Hi, we have an integrator that runs security and visitor services for a large exhibition park. They want a wheeled robot that patrols the footpaths, guides visitors, plays warnings, takes calls for help and sends pictures to their control room, by day and in the dark. They'd take about 50 a year. I'd like to build it for about 35,000 euros each, with no more than 80,000 for all the tooling. We're a small machine builder, so hard moulding tools are out, and two fitters do all the assembly.

The paths are 2 m wide, with 1:12 ramps and 10 mm lips at the drains. The robot has to turn round on them without shunting, and pull aside so that a pram has 700 mm to pass. Keep it within 1.3 m long, 950 mm wide and 1.8 m high, and under 150 kg so that the site's van lift takes it. It should keep pace with a walker at 1.5 m/s, stop before it reaches anyone, and never drive off a kerb. People will misbehave: count on a 100 N shove at the very top, and on a 100 kg visitor sitting on any low ledge we give them.

It lives outdoors, IP54, from -10 to 55 °C, and runs 8 hours on a charge at about 200 W average. The site already has its 48 V docks. Each has two sprung contacts, 128 and 168 mm above the ground, charges at 54.6 V and 15 A, and carries a coded radio tag. If it gets stuck with a flat battery, one guard must be able to push it away.

---

**Getting about on a 2 m path**

The path sets the chassis. A car-like layout with a 710 mm wheelbase and 45° of lock sweeps its outer front corner at about 1.4 m radius, so it needs 2.8 m. Two driven wheels with castors can turn on the spot, but the ramp counts against them. At 150 kg a 1:12 slope takes 122 N plus about 29 N of rolling drag, 151 N in all. Two 8 inch hub motors of 6 N m on a 100 mm radius give 120 N. Four give 240 N.

So I drive all four wheels and steer each one ±90°. The robot turns about its middle, inside a circle of 1.34 m, and also moves straight sideways. If it stops 0.3 m from a wall, its 830 mm width leaves 870 mm for the pram.

At a 10 mm lip, a wheel carrying 368 N needs 368 × 0.0436 = 16 N m about the edge. Its own motor peaks at 15 N m. The two rear wheels add 150 N of push per front wheel, another 13.5 N m. It climbs on peak torque, which is fine for a moment.

**One corner, four times**

Each hub motor brings its own encoder and a 10 N m spring brake. It hangs in a welded steel fork, with the kingpin's axis through the wheel's centre, so drive forces don't steer it. Turning a standing tyre takes about 6 N m (0.8 × 368 N × 19 mm effective radius). A 10 N m gear motor through 30 and 60 teeth of module 1.5 could give nearly 20 N m at 90°/s, and I rate it at 15. The gears put the motor beside the kingpin, which can then be hollow for the wheel's lead and its 12 mm plug.

A 500 N side knock at the ground loads the lower kingpin bearing with 500 × 328.5 / 50 = 3.3 kN. The 7006 angular contact bearings are rated 14.5 kN. The sleeve between their inner rings is lapped 0.025 mm shorter than the outer spacer, so the preload is right once the locknut is tight, and the fitter doesn't have to feel for it.

Two parallel 160 mm arms guide each corner through 22 mm up and 8 mm down. A lever works a level coil-over damper at half the wheel's travel, so its 80 N/mm spring acts as 20 N/mm at the wheel. The lower arm has no lever, but otherwise all eight arms share their cheeks and tubes.

**Standing up to people**

The battery, motors and frame sit low. I estimate the centre of mass near 0.42 m. At 141 kg, a sideways push at 1.6 m tips it at 1,383 × 0.22 / 1.6 = 190 N, or about 160 N once the springs let it lean.

The torso's skin could carry the head, but then it couldn't have the large openings that service needs. Two 30 × 60 aluminium profiles carry it instead. A 100 N shove at the top puts 124 N m into their feet, 62 N m each, held by two M8 screws that reach 15 mm into the profile.

For the sitter, a bent aluminium bearer stands under each deck, on a steel rail with two struts down to the frame. Even at a bearer's far end, 186 mm beyond the rear wheels, 1,000 N makes 186 N m against the 491 N m that holds the robot down. The loaded wheels then rest on their bump stops.

The welded frame is mostly 30 mm square steel tube with 2 mm walls. Its pivot bars are finished on the lathe and held in a jig during welding, so their seats need no machining afterwards.

**Skins for fifty a year**

Fifty sets can't pay for injection tools, so the large shells are 3 mm ASA, vacuum formed, trimmed, mostly on the router, and painted. ASA stands the sun. The process asks for draft and generous corners, and it leaves thin spots, so the adhesive has to fill gaps. The torso wraps round the sides and back and is waisted, so a one-piece sheet wouldn't leave its tool. I have it rotationally moulded in PA6, which keeps the back free of seams. Ribs, bosses and catches are printed in ASA and bonded in. The finely shaped face, arch and neck are printed in resin, face and arch as halves that fit the printer. Most brackets are laser cut and bent aluminium.

**Seeing, talking and stopping**

A 16-line lidar sits in a notch at the waist, and three fisheye cameras look to the sides and back. The head holds a zoom camera with illuminators and a thermal camera behind a germanium window. Two loudspeakers, a microphone, an SOS button and a 4G router serve warnings, calls for help and pictures, to be tested on site. Nodding the whole head would need a larger gap at the neck, so the head only pans, ±170°, and a cradle inside tilts the cameras ±20°. To reach 70°/s in 0.3 s, panning needs about 0.2 kg m² × 4.1 rad/s² = 0.8 N m. The drive gives 2 N m and is limited so that a hand can stop it. Its two bearings sit 46.8 mm apart. A 100 N shove at the top loads the upper one with 100 × 433.5 / 46.8 = 930 N, against a rating of 6.1 kN.

Four radars look out through the shells, and eight depth sensors watch for kerbs. Four brakes give 400 N. Going down a 1:12 ramp at 2 m/s and 150 kg, that is 1.85 m/s², or 1.1 m. With 0.15 s of reaction it comes to 1.4 m. Brakes a tenth weaker would need nearly 1.6 m and overrun a 1.5 m field, so I set the field to 2 m, within the radars' reach of 4 m. The nose's depth sensors must spot a kerb from 1.6 m too, which is to be tested. Sideways at 0.5 m/s it needs 0.14 m, but the side sensors sit 130 mm outside the wheels, so that limit must drop to 0.4 m/s, or 0.10 m. Six switching edges run round the hem, and a seventh crosses the tail above its lamp. A latching key releases the brakes from a separate buffer battery, so a guard can push the robot when the main pack is flat.

**Leads, rain and order of work**

Each wheel's lead climbs the fork, passes up the kingpin and loops across to its driver. The torso's supplies climb one mast and its data the other, and the head's leads run down the hollow pan spindle. The wheel wells are open, so everything on the base plate is a sealed unit, and steel walls keep the tyres' spray off. Foam seals close the upper seams. A filter fan draws air through the notch's ceiling, out of the rain, and the air leaves by the wheel wells.

The fitters hang four finished corners on the frame, then add the base plate, mast, decks, torso and head. Battery, skirts and side panels go on last, because they come off most. The battery slides out through the rear panel's opening, with less than 5 mm over its sockets.

**Against the brief**

- Size: met, about 1,150 × 830 × 1,600 mm including the stop button, against 1,300 × 950 × 1,800 mm.
- Mass: my budget was 120 kg, but the pieces add up to about 141 kg, and the bearers' arms come on top. That leaves 9 kg at most, so 150 kg isn't shown until the arms are worked out and the robot is weighed. The fitters set the spring collars on the finished robot, or the heavier body would sit two or three millimetres low.
- Turning and passing: met, with 330 mm free on each side in a turn and 870 mm left for a pram, against 700 mm.
- Speed: met, 190 rpm on 200 mm wheels is 2 m/s, against 1.5 m/s.
- Ramps: met, 240 N against 151 N. Lips: met on peak torque, 28.5 N m against 16 N m.
- Stopping and kerbs: to be tested. The hem's edges lie some 20 to 35 mm inside the flaring shells, so they feel feet and kerbs but not a wall. Upright things are left to the radars. For docking the rear radar is muted, and the hem alone would leave a leg caught there unfelt, so the tail has a second switching edge just above its lamp, where it stands out furthest.
- Shove: met against tipping, by calculation at about 160 N. A cross slope, and the bonded resin arch that takes the shove, are to be tested.
- Sitter: missed. The bearers are to be tested, but outboard of them the deck is bare 3 mm shell and may crack, and the brief says "any low ledge". The bearers need arms out to the decks' edges, 303 mm from their webs, where 1,000 N bends an arm with 303 N m. The arms must also clear the steering motors, which rise 22 mm with the wheels, and the leads above them. Their section, path and fixing have to be worked out. At the decks' edges, 195 mm outside the wheels, 1,000 N makes 195 N m against 1,383 × 0.22 = 304 N m. The springs' lean and a cross slope eat into that: across a 1:12 ramp it's about 259 N m against 216 N m, and the robot tips. A wider track or narrower decks must be worked out, and sideways tipping tested.
- Eight hours: 48 V × 50 Ah × 0.9 / 200 W = 10.8 h with a fresh pack; to be tested at -10 °C. Frost can take a fifth of that and leave 8.6 h, too close to call before the test. A 40 Ah pack, or this one worn to 80%, would be down to 6.9 h. It needs spare capacity for age, and a heater, as most lithium cells mustn't be charged below 0 °C. The pack is 512 mm long, and its front stands 97 mm out of its tray towards the nose.
- Heat: about 60 W in the fan's 35 m³/h adds some 6 K, before sun. 55 °C is to be tested.
- IP54: to be tested. Spray or damp air can reach the steering motors, the kingpins' encoders, the lidar, the display and the two converters under the decks, so I order them in sealed versions, IP65 or IP67.
- Dock: met for height, at 128 and 168 mm. Reading its tag and charging at 15 A are to be tested. The upper strip sits 4.6 mm further out, which the sprung contacts must take up. The stop button and the edge above the lamp stand some 34 mm further out than the lower strip. The dock's shape must be checked for room there, or each docking would end in an emergency stop.
- Pushing with a flat pack: provided for, to be tested. If it dies in mid-turn its wheels stay crossed, so a way to straighten them without the main pack must be added.
- Cost: not costed against 35,000 euros each and 80,000 for tooling. Quotes, and the two fitters' hours for 50 a year, have to be worked out. Formed and printed skins, bought hub motors and four like corners serve it.

The bearers' arms, the cure for sideways tipping and the lower sideways speed aren't yet in the model that follows. They hold up the release, because people could be hurt without them.

design.py (build123d, millimetres) builds the pieces and their assembly, and ends with product, the parts list, where each made piece names the folder of its shop programs. Part 1 of 6:

FILE: design.py
"""Outdoor patrol and guide robot: four sprung, steered hub wheels, a panning head and a tilting camera cradle.
x is the robot's right, y forward, z up. Shells share the robot's origin; the pieces of a corner share the kingpin's axis."""
import functools
import math

from build123d import *


def circle(radius, count, first=0):
    """Points evenly spaced on a circle."""
    return [(radius * math.cos(a), radius * math.sin(a)) for a in (math.radians(first + 360 * k / count) for k in range(count))]


def square(x, y, at=(0, 0)):
    return [(at[0] + a * x, at[1] + b * y) for a in (1, -1) for b in (1, -1)]


# ---------------------------------------------------------------- skin
# A cage is rings of points (x, y, z) on the right half, front to back, with the length over which each ring and each column is rounded.
BASE = dict(
    rings=[
        [(195, 504, 65), (372, 462, 65), (381, 165, 65), (343, -112, 65), (343, -140, 65), (389, -194, 65), (379, -498, 65), (189, -564, 65)],  # under the hem
        [(210, 538, 386), (404, 490, 386), (412, 332, 384), (362, 235, 385), (362, -175, 432), (420, -318, 408), (412, -528, 440), (202, -604, 440)],  # shoulder
        [(180, 452, 448), (335, 408, 438), (364, 308, 422), (318, 245, 452), (310, -240, 540), (345, -335, 492), (335, -440, 498), (166, -490, 506)],  # ridge
        [(120, 312, 554), (222, 262, 559), (246, 202, 565), (260, 82, 577), (250, -98, 595), (226, -188, 604), (176, -258, 611), (82, -298, 615)],  # torso seam
        [(70, 192, 566), (120, 162, 569), (140, 122, 573), (144, 62, 579), (140, -48, 590), (126, -108, 596), (98, -148, 600), (50, -178, 603)],  # ledge
        [(35, 96, 585), (60, 81, 585), (70, 61, 585), (72, 31, 585), (70, -24, 585), (63, -54, 585), (49, -74, 585), (25, -89, 585)],
    ],
    ring_blends=[0, 20, 34, 10, 10, 0],
    column_blends=[220, 130, 10, 14, 14, 18, 110, 200],
)
FOOT_RINGS = [
    [(0, 318, 500), (114, 314, 500), (211, 269, 500), (251, 171, 500), (258, 30, 500), (246, -185, 500), (162, -398, 500), (0, -430, 500)],  # under the seam
    [(0, 244, 690), (95, 240, 690), (180, 205, 690), (222, 130, 690), (246, 30, 690), (228, -85, 690), (138, -172, 690), (0, -182, 690)],  # waist
]
TORSO = dict(
    rings=[
        *FOOT_RINGS,
        [(0, 214, 800), (130, 206, 800), (184, 190, 800), (212, 150, 800), (268, 45, 800), (240, -70, 800), (146, -160, 800), (0, -170, 800)],
        [(0, 224, 852), (135, 215, 852), (186, 202, 852), (210, 164, 852), (274, 42, 852), (246, -76, 852), (150, -166, 852), (0, -176, 852)],  # chin
        [(0, 200, 890), (140, 192, 890), (192, 182, 890), (212, 152, 890), (277, 34, 890), (249, -84, 890), (152, -174, 890), (0, -184, 890)],
        [(0, 62, 1284), (180, 52, 1284), (242, 40, 1284), (260, 18, 1288), (312, -52, 1300), (285, -166, 1304), (173, -260, 1304), (0, -272, 1304)],  # chest
        [(0, 46, 1318), (180, 37, 1318), (240, 26, 1318), (258, 6, 1320), (310, -54, 1323), (284, -166, 1327), (172, -259, 1330), (0, -271, 1330)],  # shoulder
        [(0, 0, 1326), (150, -6, 1325), (208, -14, 1324), (232, -24, 1324), (286, -62, 1325), (266, -160, 1327), (164, -243, 1329), (0, -252, 1329)],
        [(0, -12, 1326), (60, -14, 1326), (90, -36, 1326), (104, -60, 1326), (110, -100, 1326), (102, -160, 1326), (60, -205, 1326), (0, -210, 1326)],  # round the neck
        [(0, -80, 1326), (12, -81, 1326), (19, -85, 1326), (24, -92, 1326), (26, -104, 1326), (24, -118, 1326), (14, -129, 1326), (0, -130, 1326)],
    ],
    ring_blends=[0, 70, 36, 16, 18, 12, 14, 14, 10, 0],
    column_blends=[60, 60, 60, 60, 70, 70, 80, 80],
)
FOOT = dict(
    rings=[
        *FOOT_RINGS,
        [(0, 182, 742), (26, 180, 742), (48, 164, 742), (60, 140, 742), (62, 108, 742), (50, 78, 742), (26, 56, 742), (0, 54, 742)],  # round the lidar
        [(0, 142, 742), (9, 141, 742), (16, 135, 742), (20, 127, 742), (21, 117, 742), (17, 107, 742), (9, 100, 742), (0, 99, 742)],
    ],
    ring_blends=[0, 8, 8, 0],
    column_blends=TORSO["column_blends"],
)
HEAD_TUB = dict(
    rings=[
        [(0, -92, 1372), (12, -92, 1372), (13, -106, 1372), (10, -117, 1372), (0, -118, 1372)],
        [(0, 85, 1372), (170, 85, 1372), (170, -120, 1372), (140, -225, 1372), (0, -232, 1372)],
        [(0, 110, 1372), (205, 110, 1372), (205, -130, 1376), (180, -264, 1385), (0, -274, 1385)],
        [(0, 115, 1450), (220, 115, 1450), (215, -135, 1450), (190, -281, 1450), (0, -292, 1450)],
    ],
    ring_blends=[0, 12, 10, 0],
    column_blends=[20, 20, 110, 70, 90],
)
HEAD_CAP = dict(  # its walls lean in by a degree and a half to leave the tool
    rings=[
        [(0, 115, 1420), (213, 115, 1420), (213, -134, 1420), (188, -278, 1420), (0, -289, 1420)],
        [(0, 113, 1532), (210, 113, 1532), (210, -133, 1530), (186, -276, 1524), (0, -286, 1524)],
        [(0, 80, 1541), (120, 80, 1540), (120, -120, 1540), (105, -205, 1535), (0, -212, 1535)],
        [(0, -60, 1542), (20, -60, 1542), (20, -90, 1542), (18, -110, 1542), (0, -112, 1542)],
    ],
    ring_blends=[0, 10, 50, 0],
    column_blends=[20, 20, 110, 70, 90],
    roofed=True,
)
CAGES = dict(base=BASE, torso=TORSO, foot=FOOT, tub=HEAD_TUB, cap=HEAD_CAP)

WALL = 3  # formed shells
TRIM = 1.5  # formed trims
BOND, PANEL_BOND = 0.1, 0.14  # least glue lines, the second on chest and rear panel; the adhesive fills up to 3 where a shell has thinned
GLAZING, MOUNTING = 2, 1.1  # acrylic foam tape, in which plastic slides on the chest's glass and on the head's chassis as it warms
SEAM = 1.5  # between two panels
FOAM, FOAM_WIDTH = 2.2, 6  # foam tape, drawn free; a seam squeezes it by a third
LINER_GAP, LINER_FOAM = 4, (8, 6)  # between the torso's edge and the notch's liner; width and free height of the grey seal, which is the notch's rim
HEAD_GAP, HEAD_FOAM, ARCH_LIFT = 3, 4.6, 1  # the cap's edge, the free seal and the arch's foot over the tub's rim: room for two formed edges' scatter
BUTT = 0.05  # half of a cemented centre joint
FAR = 700  # beyond any panel
HEM = 87
EDGE, EDGE_HOLE = (5, 16), 6  # the switching edge round the hem: how far it stands out, height; the way for its lead
EDGE_LEADS = {"Nose edge": (125, 0, 90), "Panel edge": (-140, 0, -90), "Tail edge right": (226, 0, -90), "Tail edge left": (-226, 0, -90),
              "Side edge right": (0, -115, 0), "Side edge left": (0, -115, 180)}  # x, y, and the heading to the wall
NOSE_PORT = (235, 260)  # x, z
LEDGE = Plane((0, 2, 585), x_dir=(1, 0, 0), z_dir=(0, 0.1, 1))  # the decks' top, on which the torso stands
DECK_SEAM = -30
DECK_OPENING = [(168, -198, 100), (168, 214, 100)]  # on the ledge
SIDE_OUTLINE = [(186, 60), (352, 371, 8), (252, 442, 40), (-248, 532, 70), (-408, 424, 8), (-342, 385, 40), (-222, 60)]  # y, z, corner radius
SIDE_TRIM, SIDE_TRIM_WIDTH = [(350, 372), *SIDE_OUTLINE[2:4], (-406, 425)], 18
FRONT_BAND, FRONT_BAND_END = (338, 370), 340  # the lamp's lower and upper edge, and the y of its ends
TAIL_BAND, TAIL_BAND_END = (392, 425), -352
DECK_EDGE_Z, DECK_EDGE_END, DECK_EDGE_LEAD = TAIL_BAND[1] + 1, -500, (300, TAIL_BAND[1] + 6)  # the switching edge above the tail's lamp: its foot, the y of its ends, and x and z of its lead
TAIL_LENS_CORNER = [(-332, 391), (-332, 446), (-432, 446)]  # cut off behind the side panels
LAP = 10  # of a lens or pane behind its panel
DIVIDER_X, DIVIDER, DIVIDER_T = 200, [(-18, -12), (10, -12), (34, 15), (-18, 15)], 2.4  # between the middle of a light band and its end lamps, 4 clear of the skirt
MASK_X, MASK = 144, [(-26, -12), (26, -12), (26, 15), (-26, 15)]  # inboard of each divider, with a lit slit between them
LAMP_BAR, LAMP_BAR_ENDS = 9, (252, -452)  # the dark bar amid each corner lamp of the tail: height; x of its inner end, y of its outer end
DOOR, DOOR_OUTLINE = Plane((0, -576, 190), x_dir=(1, 0, 0), z_dir=(0, -1, -0.13)), [(212, 60), (160, 296, 55), (-160, 296, 55), (-212, 60)]  # x, z
CONTACT, CONTACT_Z, CONTACT_Y, CONTACT_SCREWS = (100, 14, 8), (128, 168), -565, (-35, 35)
CONTACT_THREAD, CONTACT_STEP = 4.8, -4.6  # the upper contact follows the panel's lean
CONTACT_TAPS, LUG = [(x, 0) for x in (*CONTACT_SCREWS, 0)], (7, 1, 12)  # the lead's lug lies on the copper itself: reach, thickness, height
PULL, PULL_Z = (76, 16), 270
SERVICE, SERVICE_Z, SERVICE_HOLE = (164, 40), 235, 30
CONTROLS = {"power key": -60, "reset": -20, "brake release": 20, "panel lock": 60}  # x on the service plate
LOCK_GRIP, LOCK_CAM, KEY_PLAY = 20, (14, 60, 3), 0.1  # from the plate's face to the cam; its width, reach and thickness; a barrel's end play
STOP_Z, STOP_HOLE = 352, 22.5  # IEC 60947-5-1 panel hole
NOTCH_LOW, NOTCH_HIGH, NOTCH_R = (8, 686), (54, 834), 10  # y, z at the notch's back wall
NOTCH_FLOOR = [(0, 31, 1500), (260, 11), (260, 300)]  # x, y
CHEST = Plane((0, 198, 890), x_dir=(-1, 0, 0), z_dir=(0, 1, 0.35))
CHEST_OUTLINE = [(176, 874, 30), (234, 1276, 70), (296, 1330)]  # x, z on the right
CHEST_PANEL = [(0, -20.3, 4000), (175.6, -15, 37), (229.2, 379), (0, 372, 5000)]  # on the chest's plane
CHEST_TOP, TORSO_TOP, CHIN_HALF = 1243, 1312, 145
TRIM_DRAW = [Plane(Rot(0, 0, turn)) for turn in (-3, 3)]  # the torso's trims leave their tools a little rearward
TORSO_TRIM, TRIM_BUTT = [(178, 868), (FAR, 868), (FAR, 1400), (-FAR, 1400), (-FAR, 1281), (19, 1281, 24)], 14.4
GLASS_OUTLINE = [(138, 36, 4), (168, 334, 4)]  # on the chest's plane
DISPLAY, DISPLAY_UP = (232, 136, 24), 242
SOS, SOS_UP = (78, 28), 400
MIC_HOLES, MIC_Z = (-24, -12, 0, 12, 24), 853
PORT_Z, PORT_Y, PORT_D, PORT_HOLE = 1235, -74, 36, 28
NECK_Y, NECK_D, NECK_SEAM, SHOULDER_Z = -105, 172, 1345, 1326
COLLAR_SEAL, COLLAR_GROOVE = (150, 168, 4), (149, 169, 2.8)  # bore, outside, and free height or depth
NECK_FLARE = 296  # the neck blends into the head's underside
LIDAR_Y, LIDAR_D, LIDAR_Z = 121, 103, 720
HEAD_FLOOR, HEAD_SEAM, HEAD_FRONT = 1372, 1435, 52
FACE_OUTLINE = [(207, 1369, 22), (218, 1435, 200), (229, 1576, 36), (0, 1610, 900)]  # x, z
FACE_R, FACE_Y = 700, 102  # the face's curve in plan, and its foremost point
ARCH_BACK, ARCH_BLEND = [(-12, HEAD_SEAM), (4, 1610)], 8  # y, z; the radius at its foot
ARCH_GAP = [(185, 1541, 4), (185, 1575, 8), (0, 1603, 900)]  # x, z
BEACON_OUTLINE = [(0, 1576, 900), (200, 1554), (200, 1610)]
BEACON_BAR, BEACON_AT, BEACON_SLOPE = (140, 14, 10), (92, 58, 1576), 7
WINDOW_OUTLINE = [(0, 1396, 1500), (186, 1407, 10), (199, 1514, 10), (0, 1526, 1500)]
FACE_ROOM = [(198, HEAD_FLOOR + WALL + MOUNTING, 16), (213, HEAD_SEAM), (220, 1574, 24), (190, 1578), (190, 1528), (110, 1535)]  # it stays under the cap's crowned roof
THERMAL_X, ZOOM_X, GERMANIUM_D = -80, 80, 100
ZOOM_LENS, ZOOM_FRONT, THERMAL_FRONT, LENS_HOOD = 34, 44, 50, (40, 16)  # across; the cameras' fronts from the tilt axis; the hood across and long
CELL_D, CELL_BORE, CELL_SEAT, CELL_HEIGHT, CELL_SCREWS = 124, 92, 5, 10, circle(56, 4, 45)  # the germanium window's cell, from its back
CELL_SINK, CELL_FOAM, RETAINER_T = 15, 3, 2  # the cell's back under the face; its seal, free; its ring

# Bonded ribs and bosses, and the screws that hold the shells
RIBS = {"nose": (0, 484, 90), "nose corner": (356, 262, 0), "side front": (350, 110, 0), "side rear": (324, -70, 0), "tail corner": (364, -312, 0), "tail": (250, -522, -90)}  # screw's x, y, and the heading to the wall
RIB_WIDTH, RIB_TOP = 20, 270
DOOR_SCREW, PEG_HOLE = (105, -544), 10  # the screws' heads are pegs in the base plate: unlocked, the rear panel tips out and lifts off
CATCHES, CATCH_PIN = {"front": 130, "rear": -130}, (8, 14)  # y of the pins on the side rails, on which the side panels snap; across, high
HOOD_SCREWS, DECK_SCREW, FOOT_SCREW, TORSO_SCREW = [(80, 232), (188, 110)], (70, -216), (188, -14), (188, -100)  # on the ledge
SHOULDER_SCREW, CHEST_STUD, CHIN_SCREW, FACE_SCREWS = (188, -110), (85, 14), (90, 178), [(40, 70), (110, 68)]
TENON, TENON_Z, CAP_SLIDE = (40, 8, 15), 1508, 45  # the head's cap slides back so far, and its tenon into the chassis: width, thickness, length
TAB = 8  # a boss under its screw
PRONG, BARB = (9, 30), 0.7  # the forks of chest and side panels: half width, length; what each prong rides over

# ---------------------------------------------------------------- fasteners
CLEAR = {3: 3.4, 4: 4.5, 5: 5.5, 6: 6.6, 8: 9}  # ISO 273 medium
PITCH = {3: 0.5, 4: 0.7, 5: 0.8, 6: 1, 8: 1.25}
CORE = {3: 2.5, 4: 3.3, 5: 4.2, 6: 5, 8: 6.8}  # tap drills
CAP_HEAD = {3: (5.5, 2.5), 4: (7, 3), 5: (8.5, 4), 6: (10, 5), 8: (13, 6)}  # ISO 4762: head, key
BUTTON_KEY = {4: 2.5, 5: 3}  # ISO 7380
CLINCH = {4: (5.4, 7.9), 5: (6.4, 8.7)}  # hole, body
STANDOFF = (7.1, 25)  # self-clinching, M4: hole, length
RIVET_NUT_HOLE, RIVET_NUT_HEAD = 11, 1.5
SHELL_HOLE = 6.5  # for M5, with room for the plastic to grow
INSERT_D, INSERT_LENGTH, SMALL_INSERT = 6, 8, (4, 4)  # M5; M3 across and long
SET_SCREW = 6
WASHER, WIDE_WASHER = (8.4, 16, 1.6), (5.3, 15, 1)  # ISO 7089 M8 on aluminium; ISO 7093 M5 on plastics
BUFFER = 10  # across and high
STOP_POST, STOP_STUD = (12, 10), 8  # across, high; its M6 stud
CLIP = (56, 10, 10)  # a cable clip: reach, width, height
LEAD = 0.5  # lead-in chamfers
EDGE_BREAK = 0.4  # on cut edges that a hand meets

# ---------------------------------------------------------------- wheels
TRACK, WHEELBASE = 440, 710
CORNERS = {"front right": (1, 1), "front left": (-1, 1), "rear left": (-1, -1), "rear right": (1, -1)}
WHEEL_D, TYRE_WIDTH, RIM_D = 200, 55, 150
AXLE_Z = WHEEL_D / 2
FLOOR_PORTS = [(TRACK / 2, -500), *[(350, way * WHEELBASE / 2) for way in (-1, 1)]]  # drop sensors in the wheels' tracks, backward and sideways
FLAT_SENSOR, FLAT_LEAD = (9, 3.5), 10  # the sideways ones: height of body and spigot; the lead from their middle
AXLE_D, AXLE_FLATS, AXLE_HALF, AXLE_SHOULDER, AXLE_LEAD = 16, 13, 59, 22, 36.5  # M16 x 1.5
LEAD_CLIPS, LEAD_CLIP, LEAD_CLIP_HOLE = [(0, 148), (0, 186)], (6.2, 8.6, 6), 6  # on the fork's leg; bore, outside, length
MUDGUARD, MUDGUARD_TOP, MUDGUARD_WIDTH, MUDGUARD_T, MUDGUARD_SCREWS = [(108, 96), (108, 135)], 54, 72, 1.5, square(24, 42)  # y, z of its middle line

# ---------------------------------------------------------------- steering
FORK_T, FORK_TAB, FORK_HALF, FORK_END, CROWN_Z, CROWN_HALF = 6, 20, 41, 82, 228, 52
FORK_LEG = [(22, FORK_END, 5), (22, 115, 40), (46, 200, 20), (46, CROWN_Z - FORK_T), (FORK_TAB, CROWN_Z - FORK_T), (FORK_TAB, CROWN_Z - 1)]
FORK_SCREWS = square(12, 22)
KINGPIN_D, KINGPIN_SEAT, KINGPIN_BORE, KINGPIN_END, SPIGOT_D, FLANGE_D, FLANGE_T = 30, 30.01, 13, 20, 24, 64, 10  # the seat is k6
SEAL = (35, 52, 7)  # DIN 3760
KINGPIN_BEARING, BEARING_Z = (30, 55, 13), (272, 322)  # 7006, back to back, in grease
KINGPIN_PRELOAD, MATCH = 0.025, 0.005  # the sleeve is so much shorter than the spacer; each is lapped to its length, plus or minus
LOCKNUT = (45, 7)  # KM6
NUT_Z = BEARING_Z[1] + KINGPIN_BEARING[2]
RELIEF, RELIEF_D, THREAD_END, KINGPIN_TOP = (NUT_Z - 4 - CROWN_Z, NUT_Z - 1 - CROWN_Z), 27.6, NUT_Z + 9 - CROWN_Z, 139
MODULE, GEAR_TEETH, PINION_TEETH, BACKLASH = 1.5, 60, 30, 0.1
GEAR_Z, GEAR_WIDTH, GEAR_HUB, TOOTH_LEAD = 251, 14, 43, 1
GEAR_LENGTH, PINION_WIDTH = BEARING_Z[0] - GEAR_Z, GEAR_WIDTH + 1
KEY, KEY_DEPTH, KEY_HUB = (8, 7, 18), 4, 3.3  # DIN 6885
KEY_Z = GEAR_Z + GEAR_LENGTH / 2 + 1
SERVO_Y = -MODULE * (GEAR_TEETH + PINION_TEETH) / 2
SERVO_D, SERVO_LENGTH, SERVO_BOSS, SERVO_SHAFT, SERVO_KEY = 56, 125, 32, 12, (4, 1.8)
SERVO_SCREWS = circle(22, 4, 45)
CASE_Z, POCKET_Z, SHELF_Z, TOWER_Z, COVER_T = 249, 268, 286, 338, 8
HOUSING_HALF = 56
CASE_OUTLINE = [(30, -102, 16), (HOUSING_HALF, -40, 30), (HOUSING_HALF, HOUSING_HALF, 16)]
TOWER_OUTLINE = [(24, -38, 12), (HOUSING_HALF, -16, 8), (HOUSING_HALF, 16, 8), (24, 38, 12)]
GEAR_ROOM, PINION_ROOM, SHOULDER_BORE, COUNTERBORE = 98, 56, 49, (10, 6)
COVER_SCREWS, COVER_THREAD, CAP_THREAD = [(43, 43), (-43, 43), (40, -48), (-40, -48)], 10, 15
CAP_D, CAP_T, CAP_Z, CAP_SCREWS, STEERING_ENCODER_SCREWS = 76, 12, TOWER_Z + 0.5, circle(33, 4, 45), circle(33, 2)
STEER_RANGE, STOP_R, STOP_PIN = 90, 42, (8, 16)
STEERING_STOPS = [circle(STOP_R, 1, 90 + side * (STEER_RANGE + 19))[0] for side in (1, -1)]  # met at 95 degrees
ENCODER_T, ENCODER_FLANGE, ENCODER_EAR, ENCODER_PLUG = 15, 3, 10, 6

# ---------------------------------------------------------------- suspension
ARM, PIVOT_Z = 160, (278, 328)
SWING = [math.asin(lift / ARM) for lift in (-8, 22)]
BUSH = (10, 12, 9, 18)  # bore, outside, length, flange
BUSH_FLANGE, PIVOT_PLAY, PIVOT_SHOULDER = 1, 0.4, 16
PIVOT_SEAT, PIVOT_THREAD = 6, 21  # depths of the H7 seat that carries a screw's shoulder, and of the thread beyond it
CHEEK_T, CHEEK_WIDTH, CHEEK_X = 8, 28, HOUSING_HALF + PIVOT_PLAY + BUSH_FLANGE
ARM_TUBE, ARM_TUBE_Y = (20, 3), -120
LEVER_T, LEVER_WIDTH, LEVER_X, EYE_Y, EYE_Z, EYE_HOLE = 5, 30, 8, -145, 408, 8.2
EYE_PLAY = 0.25  # on each side, for the scatter of the welded lugs
EYE_D, EYE_WIDTH, EYE_SLEEVE = 20, 12, 12
LEVER = (EYE_Y - ARM_TUBE_Y, EYE_Z - PIVOT_Z[1])
DAMPER, DAMPER_D, PISTON = 125, 26, (50, 58)  # between the eyes; the piston's faces at ride height
SPRING_D, SPRING_WIRE, SPRING_COILS, SPRING_FREE, SPRING_FITTED, SPRING_SEAT, SPRING_COLLAR = 42, 6.5, 5, 85, 80, 24, 4  # 80 N/mm

# ---------------------------------------------------------------- frame and battery
TUBE, TUBE_WALL, TUBE_R, VENT = 30, 2, 3, 4
FLOOR_Z, BASE_PLATE_T = 85, 4
SILL_Z = FLOOR_Z + RIVET_NUT_HEAD
BAY_Z, POST_Y = SILL_Z + TUBE, WHEELBASE / 2 - ARM
SILL, POST, SIDE_RAIL, CROSS_RAIL, SPINE = TRACK + TUBE, 230, 2 * POST_Y - TUBE, TRACK - TUBE, 255
FRAME_TOP = BAY_Z + POST
PIVOT_BAR_D, PIVOT_BAR_HOLE = 19.8, 20
SPINE_X, SPINE_BOLT, SILL_BOLT = 70, 90, 140
MAST_BOLT, MAST_BOLT_Y = 100, -40  # four M8 on a 200 square
SPINE_Y = POST_Y + TUBE / 2 + SPINE / 2
BASE_BOLTS, MAST_BOLTS = square(SILL_BOLT, POST_Y) + square(SPINE_X, SPINE_Y + SPINE_BOLT), square(MAST_BOLT, MAST_BOLT, (0, MAST_BOLT_Y))
STRUT_TUBE, BEARER_RAIL, RAIL_BOLT, RAIL_Y = 20, 256, 72, {"Front strut": 313, "Rear strut": -285}  # a rail on two struts under each end of the foot plate
RAIL_BOLTS = [(x, y) for x in (RAIL_BOLT, -RAIL_BOLT) for y in RAIL_Y.values()]
FRAME_HOLE = 10  # for M8, with room for the weldment's scatter
BASE_OUTLINE = [(185, -563, 550), (379, -496, 150), (388, -200, 30), (342, -140, 20), (342, -100, 40), (380, 172, 100), (374, 458, 130), (190, 503, 700)]
WHEEL_WELL, WHEEL_WELLS, SPLASH_WALL = 224, square(TRACK / 2, WHEELBASE / 2), (230, 172, 1.5)
BAY, BAY_T, BAY_Y = (184, 455, 28), 2, -17.5  # inside width, length, height
TRAY_T, TRAY_HEIGHT, TRAY_SCREW = 2, 62, (35, -230)
BATTERY, BATTERY_Y, BATTERY_SCREWS = (170, 512, 150), 51, [(-140, 45), (140, 45)]  # its front stands out of the tray
BATTERY_Z = BAY_Z + BAY_T + TRAY_T

# ---------------------------------------------------------------- mast
FOOT_PLATE, FOOT_PLATE_T = [(114, -300, 8), (135, -200, 30), (135, 245, 20), (114, 328, 8)], 8
FOOT_Z = FRAME_TOP + RIVET_NUT_HEAD + FOOT_PLATE_T
CABLE_HOLE, CABLE_HOLE_D = (-72, -190), 25
PROFILE, MAST_X, MAST_Y, MAST_TOP, MAST_THREAD = (30, 60), 90, -80, 1217, 22  # slot 8
MAST_FRONT = MAST_Y + PROFILE[1] / 2
MAST_SCREWS = square(MAST_X, PROFILE[1] / 4, (0, MAST_Y))
SLOT_LIP = 2.1
SLOT = [(4.1, 0), (4.1, SLOT_LIP), (8.25, SLOT_LIP), (8.25, 4.8), (4, 9)]  # half of a T-slot, from its mouth
PROFILE_HOLLOW = [(12, -4), (12, 4), (8, 4), (3, 9), (-3, 9), (-8, 4), (-12, 4), (-12, -4), (-8, -4), (-3, -9), (3, -9), (8, -4)]
BRIDGE_T, BRIDGE_BEND, BRIDGE_LEGS, BRIDGE_FOOT, BRIDGE_HALF = 3, 4, (258, -242), 30, 50
BRIDGE_OUTLINE, BRIDGE_OPENING = [(105, -232, 10), (205, -120, 20), (205, 140, 20), (118, 246, 10)], [(150, -180, 90), (150, 196, 90)]
BRIDGE_SCREWS = [(x, y + math.copysign(20, y)) for x in (32, -32) for y in BRIDGE_LEGS]
LEDGE_SCREWS = [*HOOD_SCREWS, DECK_SCREW, FOOT_SCREW, TORSO_SCREW]
BEARERS = {  # y of the ends of the foot; y, z and slope of the middle of the upper edge
    "Hood bearer": ((240, 328), (415, 459.5, -36.5)),
    "Deck bearer": ((-212, -300), (-445, 515.5, 29)),
}
BEARER_X, BEARER_T, BEARER_EDGE, BEARER_HEEL, BEARER_TRIM = 112, 3, 220, 30, (8, 8)  # the trim's width, and its height over the edge
BEARER_SCREWS = {name: square(BEARER_X - 15, 31, (0, sum(foot) / 2)) for name, (foot, edge) in BEARERS.items()}
SHELF_T, SHELF_BEND, LIDAR_SHELF_Z, SHELF_STEP, SHELF_PLAN = 4, 5, 672, 58, [(105, -60), (105, 5, 10), (45, 42, 6), (45, 166, 20)]
SHELF_PIN_Z = 634
SHELF_SCREWS, LINER_SCREW, LIDAR_SCREWS = square(MAST_X, 13, (0, SHELF_PIN_Z)), (60, -20), [(0, 25), (0, -25)]
SHELF_PIN, SHELF_PIN_DEPTH = (5, 26), 21  # in each mast's slot; the two set the height of shelf and liner
LINER_T, LINER_TAB, LINER_WAIST = 2, 80, 244
LINER_OUTLINE = [(258, 0), (258, 64), (246, 92, 100), (190, 192, 50), (150, 208, 150), (0, 221, 800)]
SPEAKER, SPEAKER_DEPTH, SPEAKER_AT, SPEAKER_SCREWS = 66, 33, (95, 122), [(26, 26), (-26, -26)]
SOUND_HOLES = [(0, 0), *circle(10, 6), *circle(20, 12)]
FAN, FAN_DEPTH, FAN_Y, FAN_SCREWS = 80, 33, 106, [(35.75, 35.75), (-35.75, -35.75)]  # it draws through the notch's ceiling, out of the rain
FAN_SLOTS, FAN_SLOT = [(-30, 44), (-20, 62), (-10, 72), (0, 74), (10, 72), (20, 62), (30, 44)], 7  # y and length of each; width
RACK, RACK_T, RACK_Z, RACK_SCREWS = (250, 250), 6, 965, square(MAST_X, 112)
SHOULDER_T, SHOULDER_BEND, SHOULDER_PLATE = 6, 10, [(70, -180, 20), (202, -130, 10), (202, -90, 10), (110, 26, 10)]
PLATE_Z = MAST_TOP + SHOULDER_T
DISPLAY_SINK, VESA = 5, square(37.5, 37.5)  # VESA MIS-D 75
COLLAR_POSTS, COLLAR_POST, COLLAR_FLOOR = circle(70, 4, 45), SHOULDER_Z - WALL - PLATE_Z, 6

# ---------------------------------------------------------------- head drives
PAN_RANGE, TILT_RANGE = 170, 20
PAN_BEARING, PAN_HOUSING, PAN_LIP = (50, 65, 7), (89, 58), (62, 4)  # 6810; outside, height; bore, height
PAN_Z = MAST_TOP - PAN_HOUSING[1]
PAN_BEARING_Z = (PAN_Z + PAN_LIP[1], MAST_TOP - PAN_BEARING[2] - 0.2)
PAN_SCREWS, PAN_ENCODER_SCREWS, PAN_THREADS, PAN_SPACER_BORE = circle(38.5, 4, 45), circle(38.5, 2), (12, 8), 60
SPINDLE_Z, SPINDLE_END, SPINDLE_COLLAR, SPINDLE_SEAT, SPINDLE_SHANK, SPINDLE_BORE, SPINDLE_SCREWS = 1143, 40, 54.5, 50.01, 49.95, 25, circle(19, 4, 45)
CIRCLIP_T = 2  # ring thickness
CIRCLIP_LUG = 6.9  # height of the lugs, across the ring
CIRCLIP_B = 5.1  # ring's width opposite the gap
CIRCLIP_HOLE = 2.5  # plier holes
CIRCLIP_WIDE = 5.0  # width of a lug, along the ring
CIRCLIP_GROOVE = 47  # groove diameter
CIRCLIP_GAP = 6.3  # gap between the lugs, fitted
CIRCLIP_SLOT, SHIM = 2.15, 1  # DIN 471
CIRCLIP_Z = PAN_BEARING_Z[1] + PAN_BEARING[2] + SHIM
BELT_PITCH, BELT_WIDTH, BELT_LAND, PULLEY_TEETH, BELT_CENTRES = 3, 9, 0.38, (20, 80), 69  # HTD 3M, 300 long
PULLEY_R = [teeth * BELT_PITCH / math.tau - BELT_LAND for teeth in PULLEY_TEETH]
PULLEY_Z, PULLEY_FACE, PULLEY_SCREW = PLATE_Z + 13, 10, -5
PAN_MOTOR, PAN_MOTOR_BOSS, PAN_MOTOR_SCREWS = (36, 110), 22, circle(14, 4, 45)
MOTOR_PLATE, TENSION_X, TENSION = (80, 44, 3), 31, 3  # the motor slides so far each way to set the belt
PAN_STOP_R, PAN_PIN, STOP_PILLAR = 58, (6, 45), 25
PAN_PIN_Z = PLATE_Z + STOP_PILLAR + STOP_POST[1] / 2
SHOULDER_NUTS = [SHOULDER_SCREW, CHEST_STUD, (TENSION_X, NECK_Y + BELT_CENTRES)]
PAN_PIN_R = PAN_STOP_R + 4 - PAN_PIN[1]
SHAFT_D, SHAFT_FLAT = 8, 3  # of both gear motors
TILT_Y, TILT_Z, TILT_BUSH, TRUNNION = 25, 1461, (8, 10, 5.5, 15), 30  # close behind the germanium window, which the thermal camera looks through at any tilt
CRADLE_T, CRADLE_HALF, CRADLE_DROP, CRADLE_LENGTH, CRADLE_TONGUES = 2, 128, 33, 68, (50, 90)  # the tongues meet the buffers
HUB, HUB_SCREWS = (30, 12), circle(10, 2)
HUB_X = CRADLE_HALF + CRADLE_T
CHASSIS_T, CHASSIS_BEND, CHASSIS_Z, CHASSIS_BACK = 3, 4, HEAD_FLOOR + WALL + MOUNTING, -190
CHASSIS_HALF = HUB_X + HUB[1] + BUSH_FLANGE + 0.5
CHASSIS_FLOOR = [(50, -175, 8), (128, -80, 8), (128, 80, 12)]
TILT_MOTOR_SCREWS, TILT_ENCODER_SCREWS, CAMERA_SCREWS = square(23, 26, (-9, 0)), circle(21, 2, 90), [(0, 22), (0, -22)]
TILT_BUFFERS = [(0, TILT_Y + 28), (0, TILT_Y - 28)]

# ---------------------------------------------------------------- electrics
ON_BASE, ON_FOOT = Plane.XY.offset(FLOOR_Z), Plane.XY.offset(FOOT_Z)
RACK_FRONT = Plane((0, MAST_FRONT + RACK_T, RACK_Z), x_dir=(-1, 0, 0), z_dir=(0, 1, 0))
RACK_BACK = Plane((0, MAST_FRONT, RACK_Z), x_dir=(1, 0, 0), z_dir=(0, -1, 0))
SAFETY_PORTS = (
    "left box", "left wheels", "left steering", "stop button", "contactor 1", "contactor 2", "right steering", "right wheels", "right box",
    "brake relay 1", "brake relay 2", "dock", "head", "board", "precharge", "computer", "radio", "supply",
)
UNITS = {  # size, sockets on its top, the plane that it stands on, and x, y and turn of each copy
    "Wheel driver": ((150, 97, 32), 7, ON_BASE, [(152, 0, 90), (-152, 0, 90)]),
    "Steering driver": ((140, 70, 32), 7, ON_BASE, [(262, 0, 90), (-262, 0, 90)]),
    "Main switch": ((90, 44, 50), 3, ON_BASE, [(-142, -500, 0)]),
    "Charging diode": ((60, 30, 26), 3, ON_BASE, [(150, -492, 0)]),
    "Sensor box": ((192, 30, 24), 12, ON_BASE, [(213, -150, 0), (-213, -150, 180)]),
    "Guard radar": ((50, 22, 50), 1, ON_BASE, [(328, 20, -90), (-328, 20, 90), (52, 482, 0), (160, -532, 180)]),  # they look through the shells, whose paint has no metal flake
    "Dock sensor": ((50, 22, 50), 1, ON_BASE, [(-292, -478, 180)]),
    "Buffer battery": ((130, 70, 60), 3, ON_BASE, [(190, 136, 0)]),
    "Fuse box 24 V": ((60, 30, 30), 4, ON_BASE, [(312, 128, 90)]),
    "Brake chopper": ((110, 60, 32), 1, ON_BASE, [(-180, 136, 0)]),
    "Brake relay": ((60, 30, 30), 4, ON_BASE, [(-312, 131, -90), (-274, 131, -90)]),
    "Fuse holder": ((60, 30, 30), 4, ON_FOOT, [(0, -215, 0)]),
    "Contactor": ((70, 48, 56), 4, ON_FOOT, [(0, -165, 0), (0, -105, 180)]),
    "Precharge relay": ((60, 30, 30), 2, ON_FOOT, [(0, -50, 0)]),
    "Fuse box 12 V": ((60, 30, 30), 3, ON_FOOT, [(-115, 0, 90)]),
    "Radio stop": ((60, 30, 30), 1, ON_FOOT, [(115, 0, 90)]),
    "Terminal block": ((160, 40, 30), 6, ON_FOOT, [(0, 0, 0)]),
    "Safety relay": ((150, 64, 36), len(SAFETY_PORTS), ON_FOOT, [(0, 60, 0)]),
    "Converter 24 V": ((110, 60, 32), 2, ON_FOOT, [(98, 165, 90)]),
    "Converter 12 V": ((110, 60, 32), 2, ON_FOOT, [(-98, 165, 90)]),
    "Computer": ((210, 125, 55), 13, RACK_FRONT, [(0, -35, 0)]),
    "Head driver": ((140, 56, 26), 9, RACK_FRONT, [(0, 70, 0)]),
    "Video computer": ((118, 100, 42), 6, RACK_BACK, [(0, 55, 0)]),
    "Router": ((110, 80, 30), 1, RACK_BACK, [(0, -65, 0)]),
}
EAR, EAR_T, SOCKET, SOCKET_PITCH = 8, 2.5, (13, 8), 15  # a unit's screw beyond each end, its flange, its sockets and their least pitch
BOARD, BOARD_Y, BOARD_LIFT, BOARD_HOLES = (100, 70, 1.6), 170, 10, square(45, 30)
BOARD_PLUGS = {"supply": (-42, 0), "stop": (-25, -27), "left drivers": (-8, -27), "computer": (9, -27), "right drivers": (26, -27), "front lamp": (8, 27), "tail lamp": (26, 27)}
BOARD_COVER, BOARD_COVER_T, BOARD_COVER_SCREWS, PLUG_HOLE = (116, 86, 34), 2, [(0, 50), (0, -50)], 13
SWITCH_FACE = Plane((0, -22, 26), x_dir=(1, 0, 0), z_dir=(0, -1, 0))  # the main switch's knob faces the rear panel
PUSH, STOP_PUSH = 2.5, 4  # travel of the SOS and stop buttons
STEM, SWITCH_DEPTH, PORT_DEPTH, CAMERA_BACK, TILT_MOTOR_TAIL, MIC_Y = 12, 30, 26, 72, 92, 205
ENCODERS = {"steering": (KINGPIN_END, 52, STEERING_ENCODER_SCREWS), "pan": (SPINDLE_END, 66, PAN_ENCODER_SCREWS), "tilt": (SHAFT_D, 32, TILT_ENCODER_SCREWS)}  # shaft, body, screws
SOS_BARREL, STOP_BARREL, MIC, LAMP_T = 16, 22, (9.7, 6.7), 3


# ---------------------------------------------------------------- sculpted surfaces
def spans(lines, blends, closed):
    """A chain of cage lines as straights and rounded corners: three (line, next line, share of the way) each."""
    n, out, shares = len(lines), [], []
    steps = [(k, (k + 1) % n) for k in range(n if closed else n - 1)]
    for a, b in steps:
        length = sum((p - q).length for p, q in zip(lines[a], lines[b])) / len(lines[a])
        room = length if length > 1.15 * (blends[a] + blends[b]) else blends[a] + blends[b]
        shares.append((blends[a] / room, 1 - blends[b] / room))
    for k, ((a, b), (start, end)) in enumerate(zip(steps, shares)):
        if closed or k:
            out.append([(*steps[k - 1], shares[k - 1][1]), (a, b, 0), (a, b, start)])
        if end - start > 1e-6:
            out.append([(a, b, start), (a, b, (start + end) / 2), (a, b, end)])
    return out


@functools.cache
def surface(name):
    """A cage's smooth surface as rows of patches: the 4 x 4 Bezier poles of each, and those of its inward normal."""
    cage, thirds = CAGES[name], (0, 1 / 3, 2 / 3, 1)
    sides = [k for k, p in enumerate(cage["rings"][0]) if p[0]][::-1]
    rings = [[Vector(p) for p in ring] + [Vector(-ring[k][0], *ring[k][1:]) for k in sides] for ring in cage["rings"]]
    rounds = spans(list(zip(*rings)), cage["column_blends"] + [cage["column_blends"][k] for k in sides], True)

    def between(points, a, b, share):
        return points[a] * (1 - share) + points[b] * share

    def point(p, t):
        return p[0] * (1 - t) ** 2 + p[1] * (2 * t * (1 - t)) + p[2] * t**2

    def slope(p, t):
        return (p[1] - p[0]) * (1 - t) + (p[2] - p[1]) * t

    def poles(p):
        return [p[0], (p[1] * 18 - p[0] * 5 - p[2] * 9 + p[3] * 2) / 6, (p[2] * 18 - p[3] * 5 - p[1] * 9 + p[0] * 2) / 6, p[3]]

    def patch(up, around):
        grid = [[between({k: between(rings[k], *u) for k in v[:2]}, *v) for v in up] for u in around]
        levels = [([point(c, v) for c in grid], [slope(c, v) for c in grid]) for v in thirds]
        points = [[point(ring, u) for u in thirds] for ring, rise in levels]
        normals = [[slope(ring, u).cross(point(rise, u)).normalized() for u in thirds] for ring, rise in levels]
        return [list(zip(*map(poles, zip(*map(poles, net))))) for net in (points, normals)]

    return [[patch(up, around) for around in rounds] for up in spans(rings, cage["ring_blends"], False)]


def patches(name, depth):
    """The surface moved inward by depth; its first and last rings stay level."""
    rows = [[[[p + n * depth for p, n in zip(*line)] for line in zip(*patch)] for patch in row] for row in surface(name)]
    for end in (0, -1):
        level = rows[end][0][end][0].Z
        for net in rows[end]:
            net[end] = [Vector(p.X, p.Y, level) for p in net[end]]
    return rows


def lid(rows, end):
    return Face(Wire([Edge.make_bezier(*net[end]) for net in rows[end]]))


def sewn(nets, lids):
    return Solid(Shell([Face.make_bezier_surface(net) for net in nets] + lids))


@functools.cache
def hull(name, depth=0):
    """The solid that a cage encloses, less depth all round."""
    rows = patches(name, depth)
    return sewn(sum(rows, []), [lid(rows, 0), lid(rows, -1)])


@functools.cache
def skin(name, outer=0, inner=WALL):
    """The wall between two depths under a cage's surface."""
    out, under, roofed = patches(name, outer), patches(name, inner), "roofed" in CAGES[name]
    rims = [[a[k], b[k]] for k in ((0,) if roofed else (0, -1)) for a, b in zip(out[k], under[k])]
    return sewn(sum(out + under, []) + rims, [lid(out, -1), lid(under, -1)] if roofed else [])


@functools.cache
def spot(name, start, way):
    """The plane that touches a cage's surface where a line from inside leaves it; its x is level."""
    at, normal = max(hull(name).find_intersection_points(Axis(start, way)), key=lambda hit: hit[0].dot(Vector(way)))
    return Plane(at, x_dir=Vector(0, 0, 1).cross(normal), z_dir=normal)


def rounded(points, closed=True, grow=0):
    """A line through points (x, y, corner radius if any), moved to its right by grow."""
    spots, n, corners = [Vector(p[:2]) for p in points], len(points), []
    for k, p in enumerate(spots):
        come = (p - spots[k - 1] if closed or k else spots[1] - p).normalized()
        go = (spots[(k + 1) % n] - p).normalized() if closed or k < n - 1 else come
        turn = math.atan2(come.cross(go).Z, come.dot(go))
        right = (come + go).normalized().cross(Vector(0, 0, 1))
        p += right * (grow / math.cos(turn / 2))
        r = math.copysign(points[k][2], turn) + grow if len(points[k]) > 2 else 0
        back = r * math.tan(turn / 2)
        corners.append((p - come * back, p - right * (r / math.cos(turn / 2) - r), p + go * back) if back > 1e-6 else (p,))
    edges = []
    for k, corner in enumerate(corners):
        if len(corner) > 1:
            edges.append(Edge.make_three_point_arc(*corner))
        if (closed or k < n - 1) and (corners[(k + 1) % n][0] - corner[-1]).length > 1e-6:
            edges.append(Edge.make_line(corner[-1], corners[(k + 1) % n][0]))
    return Wire(edges)


def outline(points, grow=0):
    """The face inside anticlockwise points (x, y, corner radius if any), grown all round."""
    return Face(rounded(points, grow=grow))


def band(points, width):
    """The face of a strip along an open line."""
    sides = [rounded(points, False, side * width / 2) for side in (1, -1)]
    ends = [[min(side.vertices(), key=lambda v: (v.center() - Vector(p)).length).center() for side in sides] for p in (points[0], points[-1])]
    return Face(Wire([*sides[0].edges(), *sides[1].edges(), *[Edge.make_line(*end) for end in ends]]))


def both(points):
    """Points on the right, followed by their mirror images."""
    return [*points, *[(-p[0], *p[1:]) for p in reversed(points) if p[0]]]


def slab(x=(-FAR, FAR), y=(-FAR, FAR), z=(0, 3 * FAR)):
    """A box between limits."""
    return Solid.make_box(*(abs(b - a) for a, b in (x, y, z)), Plane((min(x), min(y), min(z))))


def prism(plane, face, start=-FAR, end=FAR):
    return Solid.extrude(plane.offset(start) * face, plane.z_dir * (end - start))


def rod(plane, d, start, end):
    return Solid.make_cylinder(d / 2, end - start, plane.offset(start))


def oval(size, grow=0):
    return outline(both([(size[0] / 2, -size[1] / 2, size[1] / 2), (size[0] / 2, size[1] / 2, size[1] / 2)]), grow)


def pane(size, radius, grow=0):
    return outline(both([(size[0] / 2, -size[1] / 2, radius), (size[0] / 2, size[1] / 2, radius)]), grow)


def moved(plane, *by):
    return Plane(plane.location * Pos(*by))


def seen_from(plane, shape):
    return plane.location.inverse() * shape


def drill(plane, points, d, start=-FAR, end=FAR):
    """Round holes at points of a plane, in the piece being built."""
    add([rod(moved(plane, *p[:2]), d, start, end) for p in points], mode=Mode.SUBTRACT)


def cut(*solids):
    for solid in solids:
        add(solid, mode=Mode.SUBTRACT)


def left_hand(piece):
    with BuildPart() as other:
        mirror(piece, about=Plane.YZ, mode=Mode.REPLACE)
    return other.part


# ---------------------------------------------------------------- base shells
def side_opening(grow=SEAM):
    return prism(Plane.YZ, outline(SIDE_OUTLINE, grow))


def stop_plane():
    return spot("base", (0, 0, STOP_Z), (0, -1, 0))


def door_opening(grow=SEAM):
    return prism(Plane.XZ, outline(DOOR_OUTLINE, grow), 450)


def service_plane(control=None):
    """The face of the service plate, at its middle or at one of its controls."""
    return moved(spot("base", (0, 0, SERVICE_Z), BEHIND), CONTROLS.get(control, 0), 0, WALL + PANEL_BOND)


def nose_ports():
    return [spot("base", (x, 0, z), AHEAD) for x, z in both([NOSE_PORT])]


def edge_lead(name):
    x, y, heading = EDGE_LEADS[name]
    return spot("base", (x, y, HEM + EDGE[1] / 2), (*circle(1, 1, heading)[0], 0))


def lead_holes(*names):
    return [rod(edge_lead(name), EDGE_HOLE, -10, 10) for name in names]


def contact_planes():
    return [Plane((0, CONTACT_Y + k * CONTACT_STEP, z), x_dir=(1, 0, 0), z_dir=(0, -1, 0)) for k, z in enumerate(CONTACT_Z)]


def make_nose_skirt():
    with BuildPart() as skirt:
        add(skin("base") & slab(y=(100, FAR), z=(HEM, FRONT_BAND[0])))
        cut(side_opening(), *lead_holes("Nose edge"), *[rod(port, PORT_HOLE, -10, 10) for port in nose_ports()])
    return skirt.part


def make_tail_skirt():
    button = stop_plane()
    with BuildPart() as skirt:
        add(skin("base") & slab(y=(-FAR, -150), z=(HEM, TAIL_BAND[0])))
        cut(side_opening(), door_opening(), rod(button, STOP_HOLE, -10, 10), *lead_holes(*handed("Tail edge")))
    return skirt.part


def make_rear_panel():
    def level(z):
        """The middle of the panel at a height over the floor."""
        return Plane(DOOR.to_local_coords(spot("base", (0, 0, z), (0, -1, 0)).origin + Vector(0, WALL / 2)))

    top = DOOR_OUTLINE[1][1]
    with BuildPart() as panel:
        add(seen_from(DOOR, skin("base")) & prism(moved(level(top), 0, -top - 0.3), outline(DOOR_OUTLINE), -100))
        cut(prism(moved(level(HEM), 0, -FAR / 2 - 1), Face.make_rect(FAR, FAR)), prism(level(PULL_Z), oval(PULL, 0.6)))
        cut(*[prism(level(z), pane(CONTACT, 3, 0.7)) for z in CONTACT_Z])
        drill(level(SERVICE_Z), [(x, 0) for x in CONTROLS.values()], SERVICE_HOLE)
        cut(seen_from(DOOR, *lead_holes("Panel edge")))
    return panel.part


@functools.cache
def make_side_panel_right():
    with BuildPart() as panel:
        add(skin("base") & prism(Plane.YZ, outline(SIDE_OUTLINE), 0))
        cut(slab(z=(0, HEM)), *lead_holes("Side edge right"))
    return panel.part


def make_side_panel_left():
    return left_hand(make_side_panel_right())


def deck(y, lower_edge, screws):
    with BuildPart() as panel:
        add(skin("base") & slab(y=y, z=(lower_edge, FAR)))
        cut(side_opening(), prism(LEDGE, outline(both(DECK_OPENING)), -40, 40))
        drill(LEDGE, both(screws), SHELL_HOLE, -10, 10)
    return panel.part


def make_hood():
    return deck((DECK_SEAM + SEAM / 2, FAR), FRONT_BAND[1], [*HOOD_SCREWS, FOOT_SCREW])


def make_rear_deck():
    with BuildPart() as panel:
        add(deck((-FAR, DECK_SEAM - SEAM / 2), TAIL_BAND[1], [DECK_SCREW, TORSO_SCREW]))
        cut(rod(deck_edge_lead(), EDGE_HOLE, -10, 10))
    return panel.part


@functools.cache
def make_side_trim_right():
    """Covers the joint between the decks and the side panel."""
    with BuildPart() as trim:
        add(skin("base", -BOND - TRIM, -BOND) & prism(Plane.YZ, band(SIDE_TRIM, SIDE_TRIM_WIDTH), 0))
    return trim.part


def make_side_trim_left():
    return left_hand(make_side_trim_right())


def lamp_lens(edges, end):
    """It is bonded to its deck; the skirt only leans on it, and pulls off."""
    with BuildPart() as lens:
        add(skin("base", WALL + BOND, 2 * WALL + BOND) & slab(y=(end, math.copysign(FAR, end)), z=(edges[0] - LAP, edges[1] + LAP)))
    return lens.part


def make_front_lens():
    return lamp_lens(FRONT_BAND, FRONT_BAND_END)


def tail_lens_corners(grow=0):
    return prism(Plane.YZ, outline(TAIL_LENS_CORNER, grow))


def make_tail_lens():
    with BuildPart() as lens:
        add(lamp_lens(TAIL_BAND, TAIL_BAND_END))
        cut(tail_lens_corners(), rod(deck_edge_lead(), EDGE_HOLE, -10, 10))
    return lens.part


def lamp_strip(edges, end):
    depth, middle = 2 * (WALL + BOND), sum(edges) / 2
    with BuildPart() as strip:
        add(skin("base", depth, depth + LAMP_T) & slab(y=(end + math.copysign(20, end), math.copysign(FAR, end)), z=(middle - 6, middle + 6)))
    return strip.part


def make_front_lamp():
    return lamp_strip(FRONT_BAND, FRONT_BAND_END)


def make_tail_lamp():
    return lamp_strip(TAIL_BAND, TAIL_BAND_END)


def make_lamp_divider():
    with BuildPart() as divider:
        extrude(outline([(*p, 1) for p in DIVIDER]), DIVIDER_T / 2, both=True)
    return divider.part


def make_lamp_mask():
    with BuildPart() as mask:
        extrude(outline([(*p, 1) for p in MASK]), DIVIDER_T / 2, both=True)
    return mask.part


def band_places(x):
    """One on each side of the front and the tail light band, with its x outward."""
    seats = [spot("base", (side * x, 0, sum(edges) / 2), way).offset(DIVIDER_T / 2 - WALL - BUTT) for edges, way in ((FRONT_BAND, AHEAD), (TAIL_BAND, BEHIND)) for side in (1, -1)]
    return [(seat if seat.x_dir.X * seat.origin.X > 0 else flipped(seat)).location for seat in seats]


@functools.cache
def make_lamp_bar_right():
    (x, y), middle = LAMP_BAR_ENDS, sum(TAIL_BAND) / 2
    with BuildPart() as bar:
        add(skin("base", WALL - DIVIDER_T, WALL + BUTT) & slab((x, FAR), (-FAR, y), (middle - LAMP_BAR / 2, middle + LAMP_BAR / 2)))
    return bar.part


def make_lamp_bar_left():
    return left_hand(make_lamp_bar_right())

def hem_edge(limit, *less):
    """A length of switching edge; its hollow profile is drawn solid."""
    return tape(skin("base", -EDGE[0], -BOND), slab(z=(HEM, HEM + EDGE[1])), limit, less=less)


def make_nose_edge():
    return hem_edge(slab(y=(100, FAR)), side_opening())


@functools.cache
def make_side_edge_right():
    return hem_edge(prism(Plane.YZ, outline(SIDE_OUTLINE), 0))


def make_side_edge_left():
    return left_hand(make_side_edge_right())


@functools.cache
def make_tail_edge_right():
    return hem_edge(slab((0, FAR), (-FAR, -150)), side_opening(), door_opening())


def make_tail_edge_left():
    return left_hand(make_tail_edge_right())


def make_panel_edge():
    return hem_edge(door_opening(-1))


def deck_edge_lead():
    x, z = DECK_EDGE_LEAD
    return spot("base", (x, 0, z), BEHIND)


def make_deck_edge():
    """Feels for legs where the tail stands out furthest, while the rear radar is muted."""
    return tape(skin("base", -EDGE[0], -BOND), slab(y=(-FAR, DECK_EDGE_END), z=(DECK_EDGE_Z, DECK_EDGE_Z + EDGE[1])))


def insert_holes(plane, points):
    """Seats for heat-set inserts under a plane, with room for the screws' tips."""
    drill(plane, points, INSERT_D, -INSERT_LENGTH - 4, 0)


def blunt(block, way, by=1):
    """Takes the corner that points one way off the block being built."""
    tip = round(max(corner.center().dot(Vector(way)) for corner in block.vertices()))
    cut(rod(Plane((0, 0, 0), z_dir=way), 2 * FAR, tip - by, FAR))


@functools.cache
def rib(name):
    """Stiffens a skirt, and stands on the base plate."""
    x, y, heading = RIBS[name]
    way = (*circle(1, 1, heading)[0], 0)
    reach = round((spot("base", (x, y, RIB_TOP), way).origin - Vector(x, y, RIB_TOP)).length)
    across = Plane((x, y, 0), x_dir=way, z_dir=Vector(way).cross(Vector(0, 0, 1)))
    web = outline([(-10, FLOOR_Z), (90, FLOOR_Z), (90, RIB_TOP), (reach - 13, RIB_TOP), (-10, FLOOR_Z + 20)])
    with BuildPart() as block:
        add(hull("base", WALL + BOND) & prism(across, web, -RIB_WIDTH / 2, RIB_WIDTH / 2))
        blunt(block.part, way)
        insert_holes(Plane((x, y, FLOOR_Z), z_dir=(0, 0, -1)), [(0, 0)])
    return block.part


def make_nose_rib():
    return rib("nose")


def make_nose_corner_rib_right():
    return rib("nose corner")


def make_nose_corner_rib_left():
    return left_hand(rib("nose corner"))


def make_side_front_rib_right():
    return rib("side front")


def make_side_front_rib_left():
    return left_hand(rib("side front"))


def make_side_rear_rib_right():
    return rib("side rear")


def make_side_rear_rib_left():
    return left_hand(rib("side rear"))


def make_tail_corner_rib_right():
    return rib("tail corner")


def make_tail_corner_rib_left():
    return left_hand(rib("tail corner"))


def make_tail_rib_right():
    return rib("tail")


def make_tail_rib_left():
    return left_hand(rib("tail"))


def fork_slit(stud):
    """The slit of a fork that snaps over a stud; its mouth looks along -y."""
    throat = stud / 2 - BARB
    return outline(both([(throat + 3, -11), (throat, -3.5), (throat, 0), (2, 0), (2, PRONG[1], 2)]))


@functools.cache
def side_catch(end):
    """Holds the upper half of a side panel to the frame."""
    y, pin = CATCHES[end], (TRACK / 2, CATCHES[end])
    with BuildPart() as catch:
        add(boss("base", CATCH_LEVEL, pin, (y - PRONG[0], y + PRONG[0]), 40, slanted=False))
        drill(Plane.XY, [pin], CATCH_PIN[0] + 0.4)
        cut(prism(Plane((*pin, 0), x_dir=BEHIND), fork_slit(CATCH_PIN[0])))
    return catch.part


def make_front_catch_right():
    return side_catch("front")


def make_front_catch_left():
    return left_hand(side_catch("front"))


def make_rear_catch_right():
    return side_catch("rear")


def make_rear_catch_left():
    return left_hand(side_catch("rear"))


def make_contact_block():
    """Insulates the charging contacts, and is the rear panel's foot."""
    half, back = DOOR_SCREW[0] + 12, DOOR_SCREW[1] + 10
    with BuildPart() as block:
        add(hull("base", WALL + PANEL_BOND) & prism(Plane.XZ, outline(both([(half, FLOOR_Z), (half, FLOOR_Z + 20), (62, CONTACT_Z[1] + 18)])), -back))
        for plane in contact_planes():
            cut(prism(plane, pane(CONTACT, 3, 0.3), 0), prism(plane, oval((24, 11))))
            drill(plane, [(x, 0) for x in CONTACT_SCREWS], CLEAR[3])
            drill(plane, [(x, 0) for x in CONTACT_SCREWS], 12, end=-TAB)
        insert_holes(Plane((0, DOOR_SCREW[1], FLOOR_Z), x_dir=(1, 0, 0), z_dir=(0, 0, -1)), both([(DOOR_SCREW[0], 0)]))
    return block.part


def make_charging_contact():
    with BuildPart() as contact:
        extrude(pane(CONTACT, 3), CONTACT[2])
        chamfer(contact.edges().filter_by(Plane.XY), EDGE_BREAK)
        tap(under(), CONTACT_TAPS, 3, CONTACT_THREAD)
    return contact.part
